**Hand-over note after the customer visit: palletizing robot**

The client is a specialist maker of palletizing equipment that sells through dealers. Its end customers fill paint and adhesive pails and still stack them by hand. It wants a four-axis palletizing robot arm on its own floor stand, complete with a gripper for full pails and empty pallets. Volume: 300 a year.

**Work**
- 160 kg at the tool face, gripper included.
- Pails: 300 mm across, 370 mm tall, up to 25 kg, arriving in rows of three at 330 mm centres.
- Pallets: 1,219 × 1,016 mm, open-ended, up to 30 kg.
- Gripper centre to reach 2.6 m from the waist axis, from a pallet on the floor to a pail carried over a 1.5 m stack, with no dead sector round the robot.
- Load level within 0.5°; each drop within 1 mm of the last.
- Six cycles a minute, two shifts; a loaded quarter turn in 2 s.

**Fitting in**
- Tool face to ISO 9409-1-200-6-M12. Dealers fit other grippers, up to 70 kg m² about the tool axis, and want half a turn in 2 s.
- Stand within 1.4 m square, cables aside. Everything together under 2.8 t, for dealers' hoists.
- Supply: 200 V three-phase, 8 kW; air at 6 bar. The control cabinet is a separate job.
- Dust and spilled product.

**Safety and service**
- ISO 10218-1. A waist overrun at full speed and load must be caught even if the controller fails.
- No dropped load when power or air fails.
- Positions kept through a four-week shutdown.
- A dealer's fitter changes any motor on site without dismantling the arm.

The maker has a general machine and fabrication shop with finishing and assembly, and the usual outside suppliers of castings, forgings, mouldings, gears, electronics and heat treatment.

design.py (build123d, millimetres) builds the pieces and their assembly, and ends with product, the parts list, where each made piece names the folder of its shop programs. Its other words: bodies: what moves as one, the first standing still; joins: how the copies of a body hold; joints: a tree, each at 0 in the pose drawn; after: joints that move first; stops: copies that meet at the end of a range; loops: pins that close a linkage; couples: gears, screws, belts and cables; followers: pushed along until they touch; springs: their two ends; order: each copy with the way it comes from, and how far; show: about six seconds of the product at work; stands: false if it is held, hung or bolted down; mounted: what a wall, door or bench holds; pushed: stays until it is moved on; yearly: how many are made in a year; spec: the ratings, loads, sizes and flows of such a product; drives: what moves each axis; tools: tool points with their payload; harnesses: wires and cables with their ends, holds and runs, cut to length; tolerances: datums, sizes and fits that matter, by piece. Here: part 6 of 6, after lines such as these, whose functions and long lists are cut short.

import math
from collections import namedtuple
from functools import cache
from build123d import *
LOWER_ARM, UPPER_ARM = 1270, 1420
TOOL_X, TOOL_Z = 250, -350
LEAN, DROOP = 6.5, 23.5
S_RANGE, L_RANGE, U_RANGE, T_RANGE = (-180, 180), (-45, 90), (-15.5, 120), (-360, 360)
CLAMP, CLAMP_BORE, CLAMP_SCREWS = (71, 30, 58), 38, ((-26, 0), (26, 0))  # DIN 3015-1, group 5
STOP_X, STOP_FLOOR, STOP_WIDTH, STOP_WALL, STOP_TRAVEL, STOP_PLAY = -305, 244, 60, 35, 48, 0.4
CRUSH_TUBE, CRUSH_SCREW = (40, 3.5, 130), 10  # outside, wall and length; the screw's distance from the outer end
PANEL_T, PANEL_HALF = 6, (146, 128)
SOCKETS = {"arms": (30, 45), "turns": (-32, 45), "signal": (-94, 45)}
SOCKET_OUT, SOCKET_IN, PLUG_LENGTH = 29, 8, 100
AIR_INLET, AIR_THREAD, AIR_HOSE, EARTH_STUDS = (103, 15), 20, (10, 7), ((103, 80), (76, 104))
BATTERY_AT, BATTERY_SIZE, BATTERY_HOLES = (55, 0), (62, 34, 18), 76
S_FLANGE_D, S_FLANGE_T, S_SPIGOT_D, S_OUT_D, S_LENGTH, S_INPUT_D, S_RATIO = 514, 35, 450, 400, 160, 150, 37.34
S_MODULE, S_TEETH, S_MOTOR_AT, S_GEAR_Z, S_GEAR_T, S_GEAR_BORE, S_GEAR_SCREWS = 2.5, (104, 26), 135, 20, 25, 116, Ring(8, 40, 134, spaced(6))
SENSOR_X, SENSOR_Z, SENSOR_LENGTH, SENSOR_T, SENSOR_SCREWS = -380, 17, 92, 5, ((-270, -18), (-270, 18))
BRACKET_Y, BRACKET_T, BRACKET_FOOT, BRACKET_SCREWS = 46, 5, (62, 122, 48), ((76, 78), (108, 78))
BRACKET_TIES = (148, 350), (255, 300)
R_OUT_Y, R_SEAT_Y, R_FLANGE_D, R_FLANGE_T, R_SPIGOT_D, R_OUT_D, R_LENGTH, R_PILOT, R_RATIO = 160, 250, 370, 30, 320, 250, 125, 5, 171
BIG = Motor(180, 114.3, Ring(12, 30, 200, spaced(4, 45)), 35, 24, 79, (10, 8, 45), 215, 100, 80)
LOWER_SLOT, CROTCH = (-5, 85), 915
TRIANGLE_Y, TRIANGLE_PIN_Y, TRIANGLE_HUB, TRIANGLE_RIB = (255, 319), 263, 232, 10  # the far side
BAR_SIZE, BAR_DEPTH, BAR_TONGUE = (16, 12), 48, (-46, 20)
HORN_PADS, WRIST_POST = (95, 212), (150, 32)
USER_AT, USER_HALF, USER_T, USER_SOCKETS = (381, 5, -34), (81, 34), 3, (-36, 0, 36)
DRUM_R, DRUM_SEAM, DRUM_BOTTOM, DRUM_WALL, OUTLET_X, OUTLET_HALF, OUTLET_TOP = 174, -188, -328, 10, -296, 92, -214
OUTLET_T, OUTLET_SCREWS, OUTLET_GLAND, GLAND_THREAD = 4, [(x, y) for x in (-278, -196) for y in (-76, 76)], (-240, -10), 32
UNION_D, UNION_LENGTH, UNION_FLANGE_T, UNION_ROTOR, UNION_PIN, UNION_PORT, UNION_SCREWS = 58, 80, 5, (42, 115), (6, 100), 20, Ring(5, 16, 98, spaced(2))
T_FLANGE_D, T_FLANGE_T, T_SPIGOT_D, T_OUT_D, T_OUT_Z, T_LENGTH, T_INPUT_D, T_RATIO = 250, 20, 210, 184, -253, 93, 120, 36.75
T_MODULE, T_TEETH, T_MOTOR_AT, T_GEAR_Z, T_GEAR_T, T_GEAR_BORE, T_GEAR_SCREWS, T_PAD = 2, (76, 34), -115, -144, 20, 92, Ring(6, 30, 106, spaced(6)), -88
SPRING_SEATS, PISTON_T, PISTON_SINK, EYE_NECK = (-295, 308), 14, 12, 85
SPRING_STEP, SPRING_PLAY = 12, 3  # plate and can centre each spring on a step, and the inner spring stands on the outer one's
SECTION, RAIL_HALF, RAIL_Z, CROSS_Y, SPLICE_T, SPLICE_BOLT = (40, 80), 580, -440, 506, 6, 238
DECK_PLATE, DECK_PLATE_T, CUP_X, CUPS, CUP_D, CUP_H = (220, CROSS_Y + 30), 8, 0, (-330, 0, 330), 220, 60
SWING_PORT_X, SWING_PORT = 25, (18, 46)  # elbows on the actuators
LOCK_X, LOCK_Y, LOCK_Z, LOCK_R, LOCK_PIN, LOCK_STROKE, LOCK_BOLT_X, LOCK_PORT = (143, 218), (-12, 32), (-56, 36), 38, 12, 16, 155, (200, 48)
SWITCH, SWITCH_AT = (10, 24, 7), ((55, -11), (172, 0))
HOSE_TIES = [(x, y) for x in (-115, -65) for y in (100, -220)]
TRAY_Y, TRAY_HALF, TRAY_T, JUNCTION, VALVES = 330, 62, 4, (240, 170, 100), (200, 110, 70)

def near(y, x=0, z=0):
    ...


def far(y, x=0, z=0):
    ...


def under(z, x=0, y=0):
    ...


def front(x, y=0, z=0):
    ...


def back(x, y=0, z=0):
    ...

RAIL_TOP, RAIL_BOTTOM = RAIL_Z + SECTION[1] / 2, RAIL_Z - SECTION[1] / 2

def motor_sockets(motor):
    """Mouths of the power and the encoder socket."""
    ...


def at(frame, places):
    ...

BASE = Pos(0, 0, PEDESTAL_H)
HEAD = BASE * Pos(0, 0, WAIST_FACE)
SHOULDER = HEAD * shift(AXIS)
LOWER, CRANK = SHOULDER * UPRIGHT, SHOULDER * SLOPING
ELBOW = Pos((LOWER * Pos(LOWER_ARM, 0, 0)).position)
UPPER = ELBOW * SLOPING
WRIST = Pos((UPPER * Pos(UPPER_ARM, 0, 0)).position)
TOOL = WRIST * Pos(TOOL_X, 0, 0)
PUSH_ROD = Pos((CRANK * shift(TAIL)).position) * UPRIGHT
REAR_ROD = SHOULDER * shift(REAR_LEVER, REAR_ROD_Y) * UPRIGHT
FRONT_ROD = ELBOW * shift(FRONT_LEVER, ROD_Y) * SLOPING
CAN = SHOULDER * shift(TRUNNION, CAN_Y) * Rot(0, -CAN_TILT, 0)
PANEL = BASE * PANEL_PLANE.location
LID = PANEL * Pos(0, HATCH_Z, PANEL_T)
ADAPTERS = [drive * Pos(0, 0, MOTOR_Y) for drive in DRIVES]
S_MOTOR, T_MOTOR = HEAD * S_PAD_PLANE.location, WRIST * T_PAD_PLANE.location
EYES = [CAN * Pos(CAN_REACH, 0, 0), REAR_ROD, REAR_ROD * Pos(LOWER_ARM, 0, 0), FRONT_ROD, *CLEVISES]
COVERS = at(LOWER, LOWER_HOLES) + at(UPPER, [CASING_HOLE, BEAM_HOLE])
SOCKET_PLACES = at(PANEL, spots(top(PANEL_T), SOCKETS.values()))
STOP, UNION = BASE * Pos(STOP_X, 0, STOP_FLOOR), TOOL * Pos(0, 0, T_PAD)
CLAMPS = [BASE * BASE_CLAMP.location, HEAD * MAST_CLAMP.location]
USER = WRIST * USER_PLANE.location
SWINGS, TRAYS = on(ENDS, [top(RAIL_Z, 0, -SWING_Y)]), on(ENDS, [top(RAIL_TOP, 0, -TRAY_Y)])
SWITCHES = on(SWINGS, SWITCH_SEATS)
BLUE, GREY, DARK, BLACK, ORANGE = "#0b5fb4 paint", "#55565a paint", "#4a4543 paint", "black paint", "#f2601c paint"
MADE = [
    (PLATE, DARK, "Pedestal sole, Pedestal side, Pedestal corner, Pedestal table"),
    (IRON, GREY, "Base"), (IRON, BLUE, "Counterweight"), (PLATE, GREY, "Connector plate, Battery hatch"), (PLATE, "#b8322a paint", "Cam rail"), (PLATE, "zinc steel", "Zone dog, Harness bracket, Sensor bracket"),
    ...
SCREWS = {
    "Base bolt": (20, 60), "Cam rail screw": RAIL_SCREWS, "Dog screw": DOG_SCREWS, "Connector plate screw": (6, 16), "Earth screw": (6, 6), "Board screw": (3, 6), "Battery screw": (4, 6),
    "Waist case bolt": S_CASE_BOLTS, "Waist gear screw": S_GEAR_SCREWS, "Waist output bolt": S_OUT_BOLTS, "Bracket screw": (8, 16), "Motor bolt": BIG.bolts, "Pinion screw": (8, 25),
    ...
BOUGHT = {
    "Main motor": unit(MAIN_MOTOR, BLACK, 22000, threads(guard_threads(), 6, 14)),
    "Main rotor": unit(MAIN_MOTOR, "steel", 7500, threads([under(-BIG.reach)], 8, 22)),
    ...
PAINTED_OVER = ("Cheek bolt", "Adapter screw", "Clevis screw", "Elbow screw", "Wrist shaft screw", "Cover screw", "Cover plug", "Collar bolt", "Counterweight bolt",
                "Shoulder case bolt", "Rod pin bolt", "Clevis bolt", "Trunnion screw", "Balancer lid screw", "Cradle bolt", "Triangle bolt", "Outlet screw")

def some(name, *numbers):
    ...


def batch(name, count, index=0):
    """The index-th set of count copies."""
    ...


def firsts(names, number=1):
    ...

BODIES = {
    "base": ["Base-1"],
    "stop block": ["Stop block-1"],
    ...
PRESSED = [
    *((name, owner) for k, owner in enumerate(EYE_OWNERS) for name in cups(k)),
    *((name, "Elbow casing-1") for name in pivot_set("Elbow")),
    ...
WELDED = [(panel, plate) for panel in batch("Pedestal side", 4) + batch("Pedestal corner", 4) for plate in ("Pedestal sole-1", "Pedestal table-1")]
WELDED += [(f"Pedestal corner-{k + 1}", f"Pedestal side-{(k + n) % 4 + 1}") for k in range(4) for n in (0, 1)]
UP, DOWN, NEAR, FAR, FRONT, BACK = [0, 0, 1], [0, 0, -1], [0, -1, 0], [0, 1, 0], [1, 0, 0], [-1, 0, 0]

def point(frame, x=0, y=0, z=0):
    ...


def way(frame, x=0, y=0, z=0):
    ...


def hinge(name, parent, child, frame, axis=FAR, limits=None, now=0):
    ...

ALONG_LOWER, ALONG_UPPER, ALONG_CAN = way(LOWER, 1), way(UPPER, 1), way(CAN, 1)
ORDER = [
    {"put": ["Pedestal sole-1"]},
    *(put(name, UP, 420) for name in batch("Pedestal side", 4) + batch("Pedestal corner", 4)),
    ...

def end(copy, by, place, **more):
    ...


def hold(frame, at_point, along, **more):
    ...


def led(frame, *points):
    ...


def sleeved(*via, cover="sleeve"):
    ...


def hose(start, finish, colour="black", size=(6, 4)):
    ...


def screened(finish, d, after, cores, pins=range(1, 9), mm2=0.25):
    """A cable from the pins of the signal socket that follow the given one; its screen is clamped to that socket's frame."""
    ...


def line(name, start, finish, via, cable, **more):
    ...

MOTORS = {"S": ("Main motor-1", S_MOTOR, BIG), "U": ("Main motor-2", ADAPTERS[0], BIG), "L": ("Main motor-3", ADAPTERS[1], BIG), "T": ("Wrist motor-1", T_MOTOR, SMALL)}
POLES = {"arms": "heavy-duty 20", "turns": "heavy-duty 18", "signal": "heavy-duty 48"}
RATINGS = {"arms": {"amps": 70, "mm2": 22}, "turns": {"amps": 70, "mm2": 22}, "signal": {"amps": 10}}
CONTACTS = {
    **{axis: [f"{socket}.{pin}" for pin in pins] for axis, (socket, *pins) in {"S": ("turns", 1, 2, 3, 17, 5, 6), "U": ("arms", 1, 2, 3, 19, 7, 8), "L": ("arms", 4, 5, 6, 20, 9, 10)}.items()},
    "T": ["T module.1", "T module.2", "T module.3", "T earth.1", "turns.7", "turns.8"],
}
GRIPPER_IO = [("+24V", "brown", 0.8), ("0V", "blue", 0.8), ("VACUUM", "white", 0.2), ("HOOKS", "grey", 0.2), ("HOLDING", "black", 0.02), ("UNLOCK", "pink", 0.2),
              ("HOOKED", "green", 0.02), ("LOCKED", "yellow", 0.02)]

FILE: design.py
ARM_ENDS = {
    **{name: end("Connector plate-1", POLES[name], place * under(-SOCKET_IN).location, drawn=f"Socket-{k + 1}", keyed=f"coding {k + 1}", **RATINGS[name])
       for k, (name, place) in enumerate(zip(SOCKETS, SOCKET_PLACES))},
    "T module": end("Connector plate-1", "heavy-duty 6", SOCKET_PLACES[1] * under(-SOCKET_IN, 0, 28).location, drawn="Socket-2", keyed="coding 2", amps=16, mm2=4),
    "air": end("Air union-1", "fitting", PANEL * under(PANEL_T - 22, *AIR_INLET).location),
    **{name: {"on": f"Earth screw-{k + 1}", "by": "ring M6", "at": point(PANEL, *EARTH_STUDS[k]), "out": DOWN, "row": FRONT} for k, name in enumerate(("earth", "T earth"))},
    "battery": {"board": "Battery board-1", "ref": "J2"},
    "zone": end("Zone sensor-1", "M12 4", HEAD * Pos(SENSOR_X, 0, SENSOR_Z + SENSOR_LENGTH)),
    **{f"user{k + 1}": end(f"User socket-{k + 1}", "lead", USER * under(USER_T - 11, y).location, pitch=2) for k, y in enumerate(USER_SOCKETS)},
    "rings": end("Rotary union-1", "M12 8", UNION * far(UNION_PORT, 0, UNION_PORT).location, keyed="male, where the encoder's is female"),
    "union": end("Rotary union-1", "fitting", UNION * back(-UNION_PORT, 0, UNION_PORT).location),
}
ARM_WIRES, ARM_CABLES = [["PE", "turns.18", "earth.1", "16 mm2 flex PTFE green-yellow"]], [hose("air", "union", size=AIR_HOSE)]
for k, (axis, (copy, frame, motor)) in enumerate(MOTORS.items()):
    plug, size, amps = ("M40 6", "16 mm2", 39) if motor is BIG else ("M17 6", "1.5 mm2", 10)
    ARM_ENDS[f"{axis} motor"], ARM_ENDS[f"{axis} encoder"] = (end(copy, by, place) for by, place in zip((plug, "M12 8"), at(frame, motor_sockets(motor))))
    cores = [*((f"{axis}_{phase}", f"{size} flex PTFE 600 V {colour}", amps) for phase, colour in zip("UVW", ("red", "white", "black"))), ("PE", f"{size} flex PTFE green-yellow", 0),
             (f"{axis}_BRAKE", "0.75 mm2 flex PTFE orange", 0.9), ("BRAKE_0V", "0.75 mm2 flex PTFE blue", 0.9)]
    ARM_WIRES += [[name, CONTACTS[axis][pin - 1], f"{axis} motor.{pin}", wire, load] for pin, (name, wire, load) in enumerate(cores, 1)]
    cores = (("+5V", "brown", 0.1), ("GND", "white", 0.1), (f"{axis}_DATA+", "green", 0.02), (f"{axis}_DATA-", "yellow", 0.02), (f"{axis}_BAT", "pink", 0.001), ("GND", "grey", 0.001))
    ARM_CABLES.append(screened(f"{axis} encoder", 6.1, 6 * k, cores))
ARM_CABLES.append(screened("rings", 6.8, 24, GRIPPER_IO))
ARM_CABLES += [screened(name, 4, 32 + 3 * k, (("+24V", "brown", 0.1), ("0V", "blue", 0.1), (name.upper(), "black", 0.1)), (1, 3, 4), 0.14) for k, name in enumerate(("zone", "user1", "user2", "user3"))]
# Each core from the battery board is crimped with its encoder's core into one 0.5 mm2 contact of the signal socket
BATTERY_PAIRS = zip(MOTORS, (("brown", "white"), ("green", "yellow"), ("pink", "grey"), ("red", "blue")))
ARM_CABLES.append({"kind": "8x0.14 screened twisted cable", "d": 5.6, "from": "battery", "to": "signal",
                   "cores": [[name, str(2 * k + n), str(6 * k + 4 + n), colours[n - 1], 0.001] for k, (axis, colours) in enumerate(BATTERY_PAIRS) for n, name in enumerate((f"{axis}_BAT", "GND"), 1)]})

ARM_HOLDS = {
    "box": hold(BASE, (-280, 0, 148), (1, 0, 0)),
    **{name: hold(frame, (0, 0, CLAMP[2] / 2), (0, along, 0), by=clamp) for name, frame, along, clamp in zip(("base", "mast"), CLAMPS, (-1, 1), batch("Harness clamp", 2))},
    **{name: hold(HEAD, (x, BRACKET_Y - radius, z), along, tie="Harness bracket-1") for (name, radius, along), (x, z) in zip((("waist", 19, DOWN), ("shoulder", 12, UP)), BRACKET_TIES)},
    "S fork": hold(HEAD, (-175, -25, 120), (-1, 0.5, -0.3)),
    **{f"{axis} fork": hold(HEAD, (100, side * 385, 400), (0, 0, 1)) for axis, side in (("U", -1), ("L", 1))},
    **{f"bar {k + 1}": hold(cover, (0, 0, -BAR_DEPTH - 16), (1, 0, 0), tie=owner) for k, (cover, owner) in enumerate(zip(COVERS, firsts("Lower arm, Lower arm, Elbow casing, Upper arm")))},
    "post": hold(WRIST, (WRIST_POST[0], WRIST_POST[1] - 17, 15), (1, 0, 0), tie="Tie post-1"),
    "user fork": hold(WRIST, (315, 40, -45), (1, -0.2, 0)),
}
ARM_RUNS = [
    ["arms", 162, "box"], ["turns", 162, "box"], ["T module", 175, "box"], sleeved("signal", 198, "box"), ["air", 185, "box"],
    ["earth", 215, *led(BASE, (-390, -98, 198), (-335, -40, 160)), "box"], ["T earth", 210, *led(BASE, (-395, -72, 215), (-335, -30, 170)), "box"],
    sleeved("battery", 260, *led(BASE, (-350, 75, 70), (-330, 90, 115), (-345, 35, 130)), "box"),
    # From the base's clamp the cores hang in a loop in the pedestal, and rise 1 m along the waist's axis. They have no cover there, so that each
    # twists by itself, 180 degrees a metre at most, and sheds its heat
    ["box", 168, "base", 1600, *led(BASE, (-170, 0, -150), (-175, 0, -320), (-88, 0, -410), (0, 0, -320), (0, 0, 150), (0, 3, 400)), "mast"],
    sleeved("mast", 230, *led(HEAD, (85, 22, 460)), "waist", cover="braid"),
    sleeved("waist", 525, *led(HEAD, (135, 5, 240), (60, -65, 150), (-80, -70, 130)), "S fork"),
    sleeved("S fork", 265, *led(HEAD, (-235, 50, 98), (-235, 130, 125)), "S motor"),
    sleeved("S fork", 205, *led(HEAD, (-220, 25, 115), (-231, 78, 160)), "S encoder"),
    sleeved("S fork", 275, *led(HEAD, (-260, -5, 125), (-345, 0, 195)), "zone"),
    sleeved("waist", 625, *led(HEAD, (150, 0, 275), (165, -140, 250), (172, -300, 250), (140, -380, 300)), "U fork"),
    sleeved("waist", 690, *led(HEAD, (155, 25, 230), (180, 50, 175), (180, 140, 210), (172, 290, 250), (140, 380, 300)), "L fork"),
    *(sleeved(f"{axis} fork", length, *led(SHOULDER, *via), f"{axis} {name}") for axis, side in (("U", -1), ("L", 1))
      for name, length, via in zip(("motor", "encoder")[::-side], (295, 200), ([(-165, side * 365, -50), (-135, side * 370, 20)], [(-122, side * 375, -75)]))),
    sleeved("waist", 255, *led(HEAD, (150, 28, 275), (200, 30, 232), (250, 34, 265)), "shoulder", 675, *led(LOWER, (0, 45, 0)), "bar 1", 366, "bar 2", 845, *led(LOWER, (CROTCH, 45, 0), (LOWER_ARM - 30, 15, 10)),
            "bar 3", 930, *led(UPPER, (900, 15, 40)), "bar 4", 530, *led(WRIST, (0, 0, 5)), "post", cover="braid"),
    sleeved("post", 215, *led(WRIST, (180, 45, 22), (200, 105, 22), (227, 72, 18)), "T motor"),
    sleeved("post", 355, *led(WRIST, (220, 20, 42), (290, 55, 25), (270, 105, -15), (228, 70, -19)), "T encoder"),
    sleeved("post", 195, *led(WRIST, (235, 45, -40)), "user fork"),
    *(sleeved("user fork", length, f"user{k}") for k, length in enumerate((105, 75, 60), 1)),
    sleeved("post", 250, *led(WRIST, (190, 50, -10), (205, 115, -55), (245, 110, -68)), "rings"),
    ["post", 415, *led(WRIST, (200, 50, 0), (175, 105, -25), (115, 80, -50), (115, 15, -66), (170, 0, -68)), "union"],
]
GRIPPER_HARNESS = {
    "name": "Gripper", "after": "@wrist",
    "ends": {"rings": end("Union rotor-1", "lead", UNION * under(-UNION_ROTOR[1], -4, 12).location, pitch=2), "union": end("Union rotor-1", "fitting", UNION * under(-UNION_ROTOR[1]).location),
             "gripper": end("Junction box-1", "M12 8", TRAYS[0] * back(3 - JUNCTION[0] / 2, 30, 55).location),
             "valves": end("Valve island-1", "fitting", TOOL * back(-VALVES[0] / 2, TRAY_Y - 42, RAIL_TOP + 34).location)},
    "holds": {"rotor fork": hold(TOOL, (0, 0, T_OUT_Z + 5), DOWN), "gland": hold(TOOL, (*OUTLET_GLAND, OUTLET_TOP + 16), (0, 0, 1), by="Conduit gland-1"),
              "tool fork": hold(TOOL, (-290, -250, -345), (0.6, -1, 0))},
    "runs": [["rings", 52, "rotor fork"], ["union", 45, "rotor fork"], sleeved("rotor fork", 345, *led(TOOL, (-60, 0, -298), (-190, -6, -295)), "gland", cover="braid"),
             sleeved("gland", 480, *led(TOOL, (-280, -25, -130), (-345, -65, -190), (-340, -160, -320)), "tool fork", cover="conduit 17"),
             sleeved("tool fork", 155, *led(TOOL, (-220, -298, -345)), "gripper"),
             ["tool fork", 760, *led(TOOL, (-235, -285, -370), (-195, -230, -380), (-195, 0, -385), (-195, 230, -380), (-150, 286, -366)), "valves"]],
    "wires": [[name, f"rings.{pin}", f"gripper.{pin}", f"AWG24 PTFE {colour}", load] for pin, (name, colour, load) in enumerate(GRIPPER_IO, 1)],
    "cables": [hose("union", "valves", size=AIR_HOSE)],
}


def hook_hose(k, n):
    """Port n of actuator k; the near actuator's hoses are tied down along the cup plate."""
    side, port, (x, colour) = 2 * k - 1, TRAY_Y - 18 + 34 * k + 17 * n, ((-SWING_PORT_X, "red"), (SWING_PORT_X, "blue"))[n]
    down, up = led(TOOL, (-150, port, -386), (-165, port, -430)), led(TOOL, (x, side * (CROSS_Y - 70), -420), (x, side * (CROSS_Y - 15), -394))
    ties = {} if k else {f"tie {j + 1}": hold(TOOL, (*HOSE_TIES[2 * n + j], RAIL_BOTTOM + 4), NEAR, tie="Cup plate-1") for j in (0, 1)}
    via = [415 + 50 * n, *down, point(TOOL, x - 60, 370, -455), *up] if k else [340 + 35 * n, *down, "tie 1", 323, "tie 2", 370, *up]
    return line(f"Hook hose {2 * k + n + 1}", end("Valve island-1", "fitting", TOOL * back(-VALVES[0] / 2, port, RAIL_TOP + 18).location),
                end(f"Rotary actuator-{k + 1}", "fitting", SWINGS[k] * far(SWING_PORT[0], -side * x, SWING_PORT[1]).location), via, hose("a", "b", colour), holds=ties)


def lock_hose(k, port, length, *via):
    return line(f"Lock hose {k + 1}", end("Valve island-1", "fitting", TOOL * port.location), end(f"Hook lock-{k + 1}", "fitting", SWINGS[k] * far(8, *LOCK_PORT).location),
                [length, *led(TOOL, *via)], hose("a", "b"))

def switch_lead(k, length, *via):
    """The near hook's switches are plugged into the junction box, the far hook's into the valve island."""
    (box, half), (net, x) = (("Junction box-1", JUNCTION[1] / 2 - 3), ("Valve island-1", VALVES[1] / 2))[k // 2], (("HOOKED", 38), ("LOCKED", 60))[k % 2]
    return line(f"Switch lead {k + 1}", end(f"Cylinder switch-{k + 1}", "lead", SWITCHES[k] * far(SWITCH[1] / 2, 0, SWITCH[2] / 2).location, pitch=1.5),
                end(box, "M8 3", TRAYS[k // 2] * near(-half, x, TRAY_T + 14).location, keyed=f"label {net}"), [length, *led(SWINGS[k // 2], *via)],
                {"kind": "2x0.14 yellow cable", "d": 3.5, "cores": [["+24V", "1", "1", "brown", 0.02], [net, "2", "3", "blue", 0.02]]})


FLOOR_RUN = -720
HARNESSES = [
    {"name": "Arm", "after": "@wrist", "ends": ARM_ENDS, "holds": ARM_HOLDS, "runs": ARM_RUNS, "wires": ARM_WIRES, "cables": ARM_CABLES},
    GRIPPER_HARNESS,
    {"name": "Battery lead", "after": "Battery screw-2",
     "ends": {"pack": end("Battery pack-1", "lead", LID * back(BATTERY_AT[0] - BATTERY_SIZE[0] / 2, BATTERY_AT[1], -13).location), "board": {"board": "Battery board-1", "ref": "J1"}},
     "runs": [["pack", 150, *led(LID, (-12, 4, -40), (-65, 10, -48)), "board"]],
     "wires": [["PACK1", "pack.1", "board.1", "AWG24 red", 0.001], ["GND", "pack.2", "board.2", "AWG24 black", 0.001]]},
    line("Valve cable", end("Junction box-1", "M12 8", TRAYS[0] * far(JUNCTION[1] / 2 - 3, 90, 20).location), end("Valve island-1", "M12 8", TOOL * front(VALVES[0] / 2, TRAY_Y + 42, RAIL_TOP + 30).location),
         [700, *led(TOOL, (110, -60, -385), (195, 200, -385), (235, 300, -365), (200, 370, -365))],
         {"kind": "8x0.25 yellow cable", "d": 6, "cores": [[name, str(pin), str(pin), colour, load] for pin, (name, colour, load) in enumerate(GRIPPER_IO, 1)]}),
    *(line(f"Vacuum hose {k + 1}", end("Valve island-1", "fitting", TOOL * front(VALVES[0] / 2, port, RAIL_TOP + 22).location, after="@tray 2"),
           end(f"Suction cup-{k + 1}", "fitting", TOOL * Pos(CUP_X, y, RAIL_BOTTOM + 18)),
           [length, *led(TOOL, (150, port, -382), (165, port, -425), (110, port + (y - port) / 4, -450), (30, y + (port - y) / 12, -425))], hose("a", "b", "yellow"), after="@cups")
      for k, (y, port, length) in enumerate(zip(CUPS, range(TRAY_Y - 30, TRAY_Y + 20, 22), (805, 515, 315)))),
    *(hook_hose(k, n) for k in (0, 1) for n in (0, 1)),
    switch_lead(0, 130, (50, 55, 48)), switch_lead(1, 195, (160, 60, 46), (110, 88, 48), (70, 92, 54)), switch_lead(2, 155, (50, 55, 48)), switch_lead(3, 210, (160, 65, 46), (110, 98, 48), (70, 115, 54)),
    lock_hose(0, near(TRAY_Y - VALVES[1] / 2, 70, RAIL_TOP + 18), 870, (80, 150, -400), (150, -150, -395), (185, -300, -390)),
    lock_hose(1, far(TRAY_Y + VALVES[1] / 2, -80, RAIL_TOP + 18), 220, (-140, 465, -388)),
    *(line(f"{name.capitalize()} cable", end(f"Socket-{k + 1}", POLES[name], place * Pos(0, 0, SOCKET_OUT + PLUG_LENGTH), drawn=f"Cable plug-{k + 1}", keyed=f"coding {k + 1}", **RATINGS[name]),
           {"by": "open", "at": [-590 - 35 * k, FLOOR_RUN, d / 2], "out": [-0.3, 1, 0]},
           [length, [-680 - 15 * k, -90 + 55 * k, 595], [-720 - 25 * k, -175 + 35 * k, 420], [-705 - 30 * k, -270 + 25 * k, 160], [-660 - 35 * k, -460, 25]], {"kind": f"screened {kind} cable", "d": d})
      for k, (name, place, (kind, d, length)) in enumerate(zip(SOCKETS, SOCKET_PLACES, (("power", 28, 1185), ("power", 24, 1240), ("signal", 18, 1295))))),
    line("Air supply", end("Air union-1", "fitting", PANEL * Pos(*AIR_INLET, PANEL_T + 22)), {"by": "open", "at": [-560, FLOOR_RUN, AIR_HOSE[0] / 2], "out": [-0.3, 1, 0]},
         [1160, [-600, -135, 560], [-660, -260, 180], [-635, -450, 15]], hose("a", "b", size=AIR_HOSE)),
]

S_GEARING, T_GEARING = S_RATIO * S_TEETH[0] / S_TEETH[1], T_RATIO * T_TEETH[0] / T_TEETH[1]
MAIN_TORQUE, WRIST_TORQUE, EFFICIENCY = (35, 88), (8.3, 23), 0.8  # N m at the motor, rated and peak


def drive(joint, motor, torque, gearing, speed):
    return {"joint": joint, "by": motor, "rated": round(torque[0] * gearing * EFFICIENCY, -1), "peak": round(torque[1] * gearing * EFFICIENCY, -1), "speed": speed, "brake": True}


def reducer(follows, joint, ratio, where, number=1):
    return {"follows": follows, "drive": joint, "ratio": ratio, "between": firsts(f"{where} reducer input, {where} reducer output", number), "unit": True}


product = {
    "name": "Four-axis palletizing robot, 160 kg",
    "yearly": 300,
    "pieces": {
        **{name: {"folder": name.lower().replace(" ", "_"), "material": material, "finish": finish} for material, finish, names in MADE for name in names.split(", ")},
        **{name: {"bought": f"ISO4762 M{size}x{length}", "finish": BLUE if name in PAINTED_OVER else "blackened steel"} for name, (size, length, *_) in SCREWS.items()},
        **BOUGHT,
    },
    "bodies": BODIES,
    "joins": [[a, b, "press"] for a, b in PRESSED] + [[a, b, "weld"] for a, b in WELDED]
    + [[cap, rail, "press"] for cap, rail in zip(batch("Rail cap", 4), some("Gripper rail", 2, 1, 1, 2))],
    "joints": [
        hinge("waist", "base", "head", HEAD, UP, S_RANGE),
        hinge("lower arm", "head", "lower arm", SHOULDER * Pos(0, R_SEAT_Y, 0), FAR, L_RANGE, LEAN),
        # The two ranges depend on each other: the controller keeps the arms 22 degrees from folded or straight, and buffers back it up
        {**hinge("upper arm", "head", "crank", SHOULDER * Pos(0, -R_SEAT_Y, 0), FAR, U_RANGE, DROOP), "after": {"lower arm": 46}},
        hinge("elbow", "lower arm", "upper arm", ELBOW),
        hinge("push rod", "crank", "push rod", PUSH_ROD),
        hinge("triangle", "lower arm", "triangle", ELBOW * Pos(0, TRIANGLE_Y[0], 0)),
        hinge("rear rod", "head", "rear rod", REAR_ROD),
        hinge("front rod", "triangle", "front rod", FRONT_ROD),
        hinge("wrist pivot", "upper arm", "wrist", WRIST),
        hinge("tool", "wrist", "tool", TOOL * Pos(0, 0, DRUM_SEAM), UP, T_RANGE),
        hinge("balancer", "head", "balancer", CAN),
        {"name": "balancer rod", "type": "slide", "on": "balancer", "moves": "balancer rod", "at": point(CAN, SPRING_SEATS[1]), "axis": ALONG_CAN},
        hinge("waist gear", "head", "waist gear", HEAD, UP),
        hinge("waist rotor", "head", "waist rotor", S_MOTOR, UP),
        hinge("crank rotor", "head", "crank rotor", ADAPTERS[0]),
        hinge("lower arm rotor", "head", "lower arm rotor", ADAPTERS[1]),
        hinge("wrist gear", "wrist", "wrist gear", TOOL * Pos(0, 0, T_GEAR_Z), UP),
        hinge("wrist rotor", "wrist", "wrist rotor", T_MOTOR, UP),
        hinge("near hook", "tool", "near hook", SWINGS[0], FRONT, (0, 180)),
        hinge("far hook", "tool", "far hook", SWINGS[1], BACK, (0, 180)),
        *({"name": f"{end} lock", "type": "slide", "on": "tool", "moves": f"{end} lock", "at": point(frame, LOCK_X[0], 0, -LOCK_R), "axis": way(frame, -1), "range": [0, LOCK_STROKE],
           "after": {f"{end} hook": 180}} for end, frame in zip(("near", "far"), SWINGS)),
        {"name": "stop block", "type": "slide", "on": "base", "moves": "stop block", "at": point(STOP, z=CRUSH_TUBE[0] / 2), "axis": FAR, "range": [-STOP_TRAVEL, STOP_TRAVEL]},
    ],
    "stops": [{"joint": "stop block", "at": travel, "between": ["Stop block-1", tube]} for travel, tube in zip((-STOP_TRAVEL, STOP_TRAVEL), batch("Crush tube", 2))],
    "followers": [{"joint": "stop block", "between": ["Stop block-1", "Turning head-1"], "pushed": True}],
    "loops": [{"between": [a, b], "at": point(EYES[k]), "axis": FAR}
              for a, b, k in (("push rod", "upper arm", 5), ("rear rod", "triangle", 2), ("front rod", "wrist", 6), ("balancer rod", "lower arm", 0))],
    "couples": [
        reducer("waist gear", "waist", S_RATIO - 1, "Waist"),
        {"follows": "waist rotor", "drive": "waist gear", "ratio": -S_TEETH[0] / S_TEETH[1], "between": ["Waist pinion-1", "Waist gear-1"]},
        reducer("crank rotor", "upper arm", R_RATIO, "Shoulder"),
        reducer("lower arm rotor", "lower arm", R_RATIO, "Shoulder", 2),
        reducer("wrist gear", "tool", T_RATIO, "Wrist"),
        {"follows": "wrist rotor", "drive": "wrist gear", "ratio": -T_TEETH[0] / T_TEETH[1], "between": ["Wrist pinion-1", "Wrist gear-1"]},
    ],
    "springs": [{"copy": copy, "from": ["balancer rod", point(CAN, SPRING_SEATS[0] + step)], "to": ["balancer", point(CAN, SPRING_SEATS[1] - step)]}
                for copy, step in zip(firsts("Balancer spring, Inner spring"), (0, SPRING_STEP))],
    # With 160 kg of gripper and load at full reach the upper arm asks 2850 N m and the lower arm 6300, of which the balancer leaves about 2300 to its drive.
    "drives": [
        drive("waist", firsts("Main motor, Main rotor"), MAIN_TORQUE, S_GEARING * (1 - 1 / S_RATIO), 140),
        drive("upper arm", firsts("Main motor, Main rotor", 2), MAIN_TORQUE, R_RATIO, 140),
        drive("lower arm", firsts("Main motor, Main rotor", 3), MAIN_TORQUE, R_RATIO, 140),
        drive("tool", firsts("Wrist motor, Wrist rotor"), WRIST_TORQUE, T_GEARING, 305),
        *({"joint": f"{end} hook", "by": firsts("Rotary actuator, Actuator shaft", k + 1), "rated": 10, "peak": 10, "speed": 180} for k, end in enumerate(("near", "far"))),
        *({"joint": f"{end} lock", "by": firsts("Hook lock, Lock pin", k + 1), "rated": 30, "peak": 90, "speed": 100} for k, end in enumerate(("near", "far"))),
    ],
    "tools": [{"on": "Tool flange-1", "at": point(TOOL, z=TOOL_Z), "payload_kg": 160}],
    "tolerances": {"together": [["Turning head", "Balancer cradle"]]},
    "harnesses": HARNESSES,
    "order": ORDER,
    "show": [
        {"move": {"waist": -45, "lower arm": 8, "upper arm": 12, "tool": 135}, "seconds": 1.3},
        {"move": {"lower arm": -5, "upper arm": -18}, "seconds": 0.8},
        {"move": {"waist": 20, "lower arm": 38, "upper arm": 14, "tool": -20}, "seconds": 1.5},
        {"move": {"waist": 70, "lower arm": 5, "upper arm": -15, "tool": -70, "near hook": 180, "far hook": 180}, "seconds": 1.2},
        {"move": {"near lock": LOCK_STROKE, "far lock": LOCK_STROKE}, "seconds": 0.3},
        {"move": {"waist": 100, "lower arm": 18, "upper arm": 30, "tool": -100}, "seconds": 1},
        {"move": {"near lock": 0, "far lock": 0}, "seconds": 0.3},
        {"move": {"waist": 0, "lower arm": 0, "upper arm": 0, "tool": 0, "near hook": 0, "far hook": 0}, "seconds": 1.5},
    ],
    "stands": False,
    "mounted": ["Pedestal sole-1"],
    # 1700 kg for the robot, and an estimate of 560 kg for the pedestal and 55 kg for the gripper
    "spec": {"grams": 2315000, "volts": 200, "watts": 8000, "mates": [["Tool flange-1", "PCD 200"]],
             "flows": [{"of": "air", "bar": 6, "in": point(PANEL, *AIR_INLET, PANEL_T + 20), "out": point(PANEL, *AIR_INLET, PANEL_T - 20), "bore": AIR_HOSE[1]}]},
}
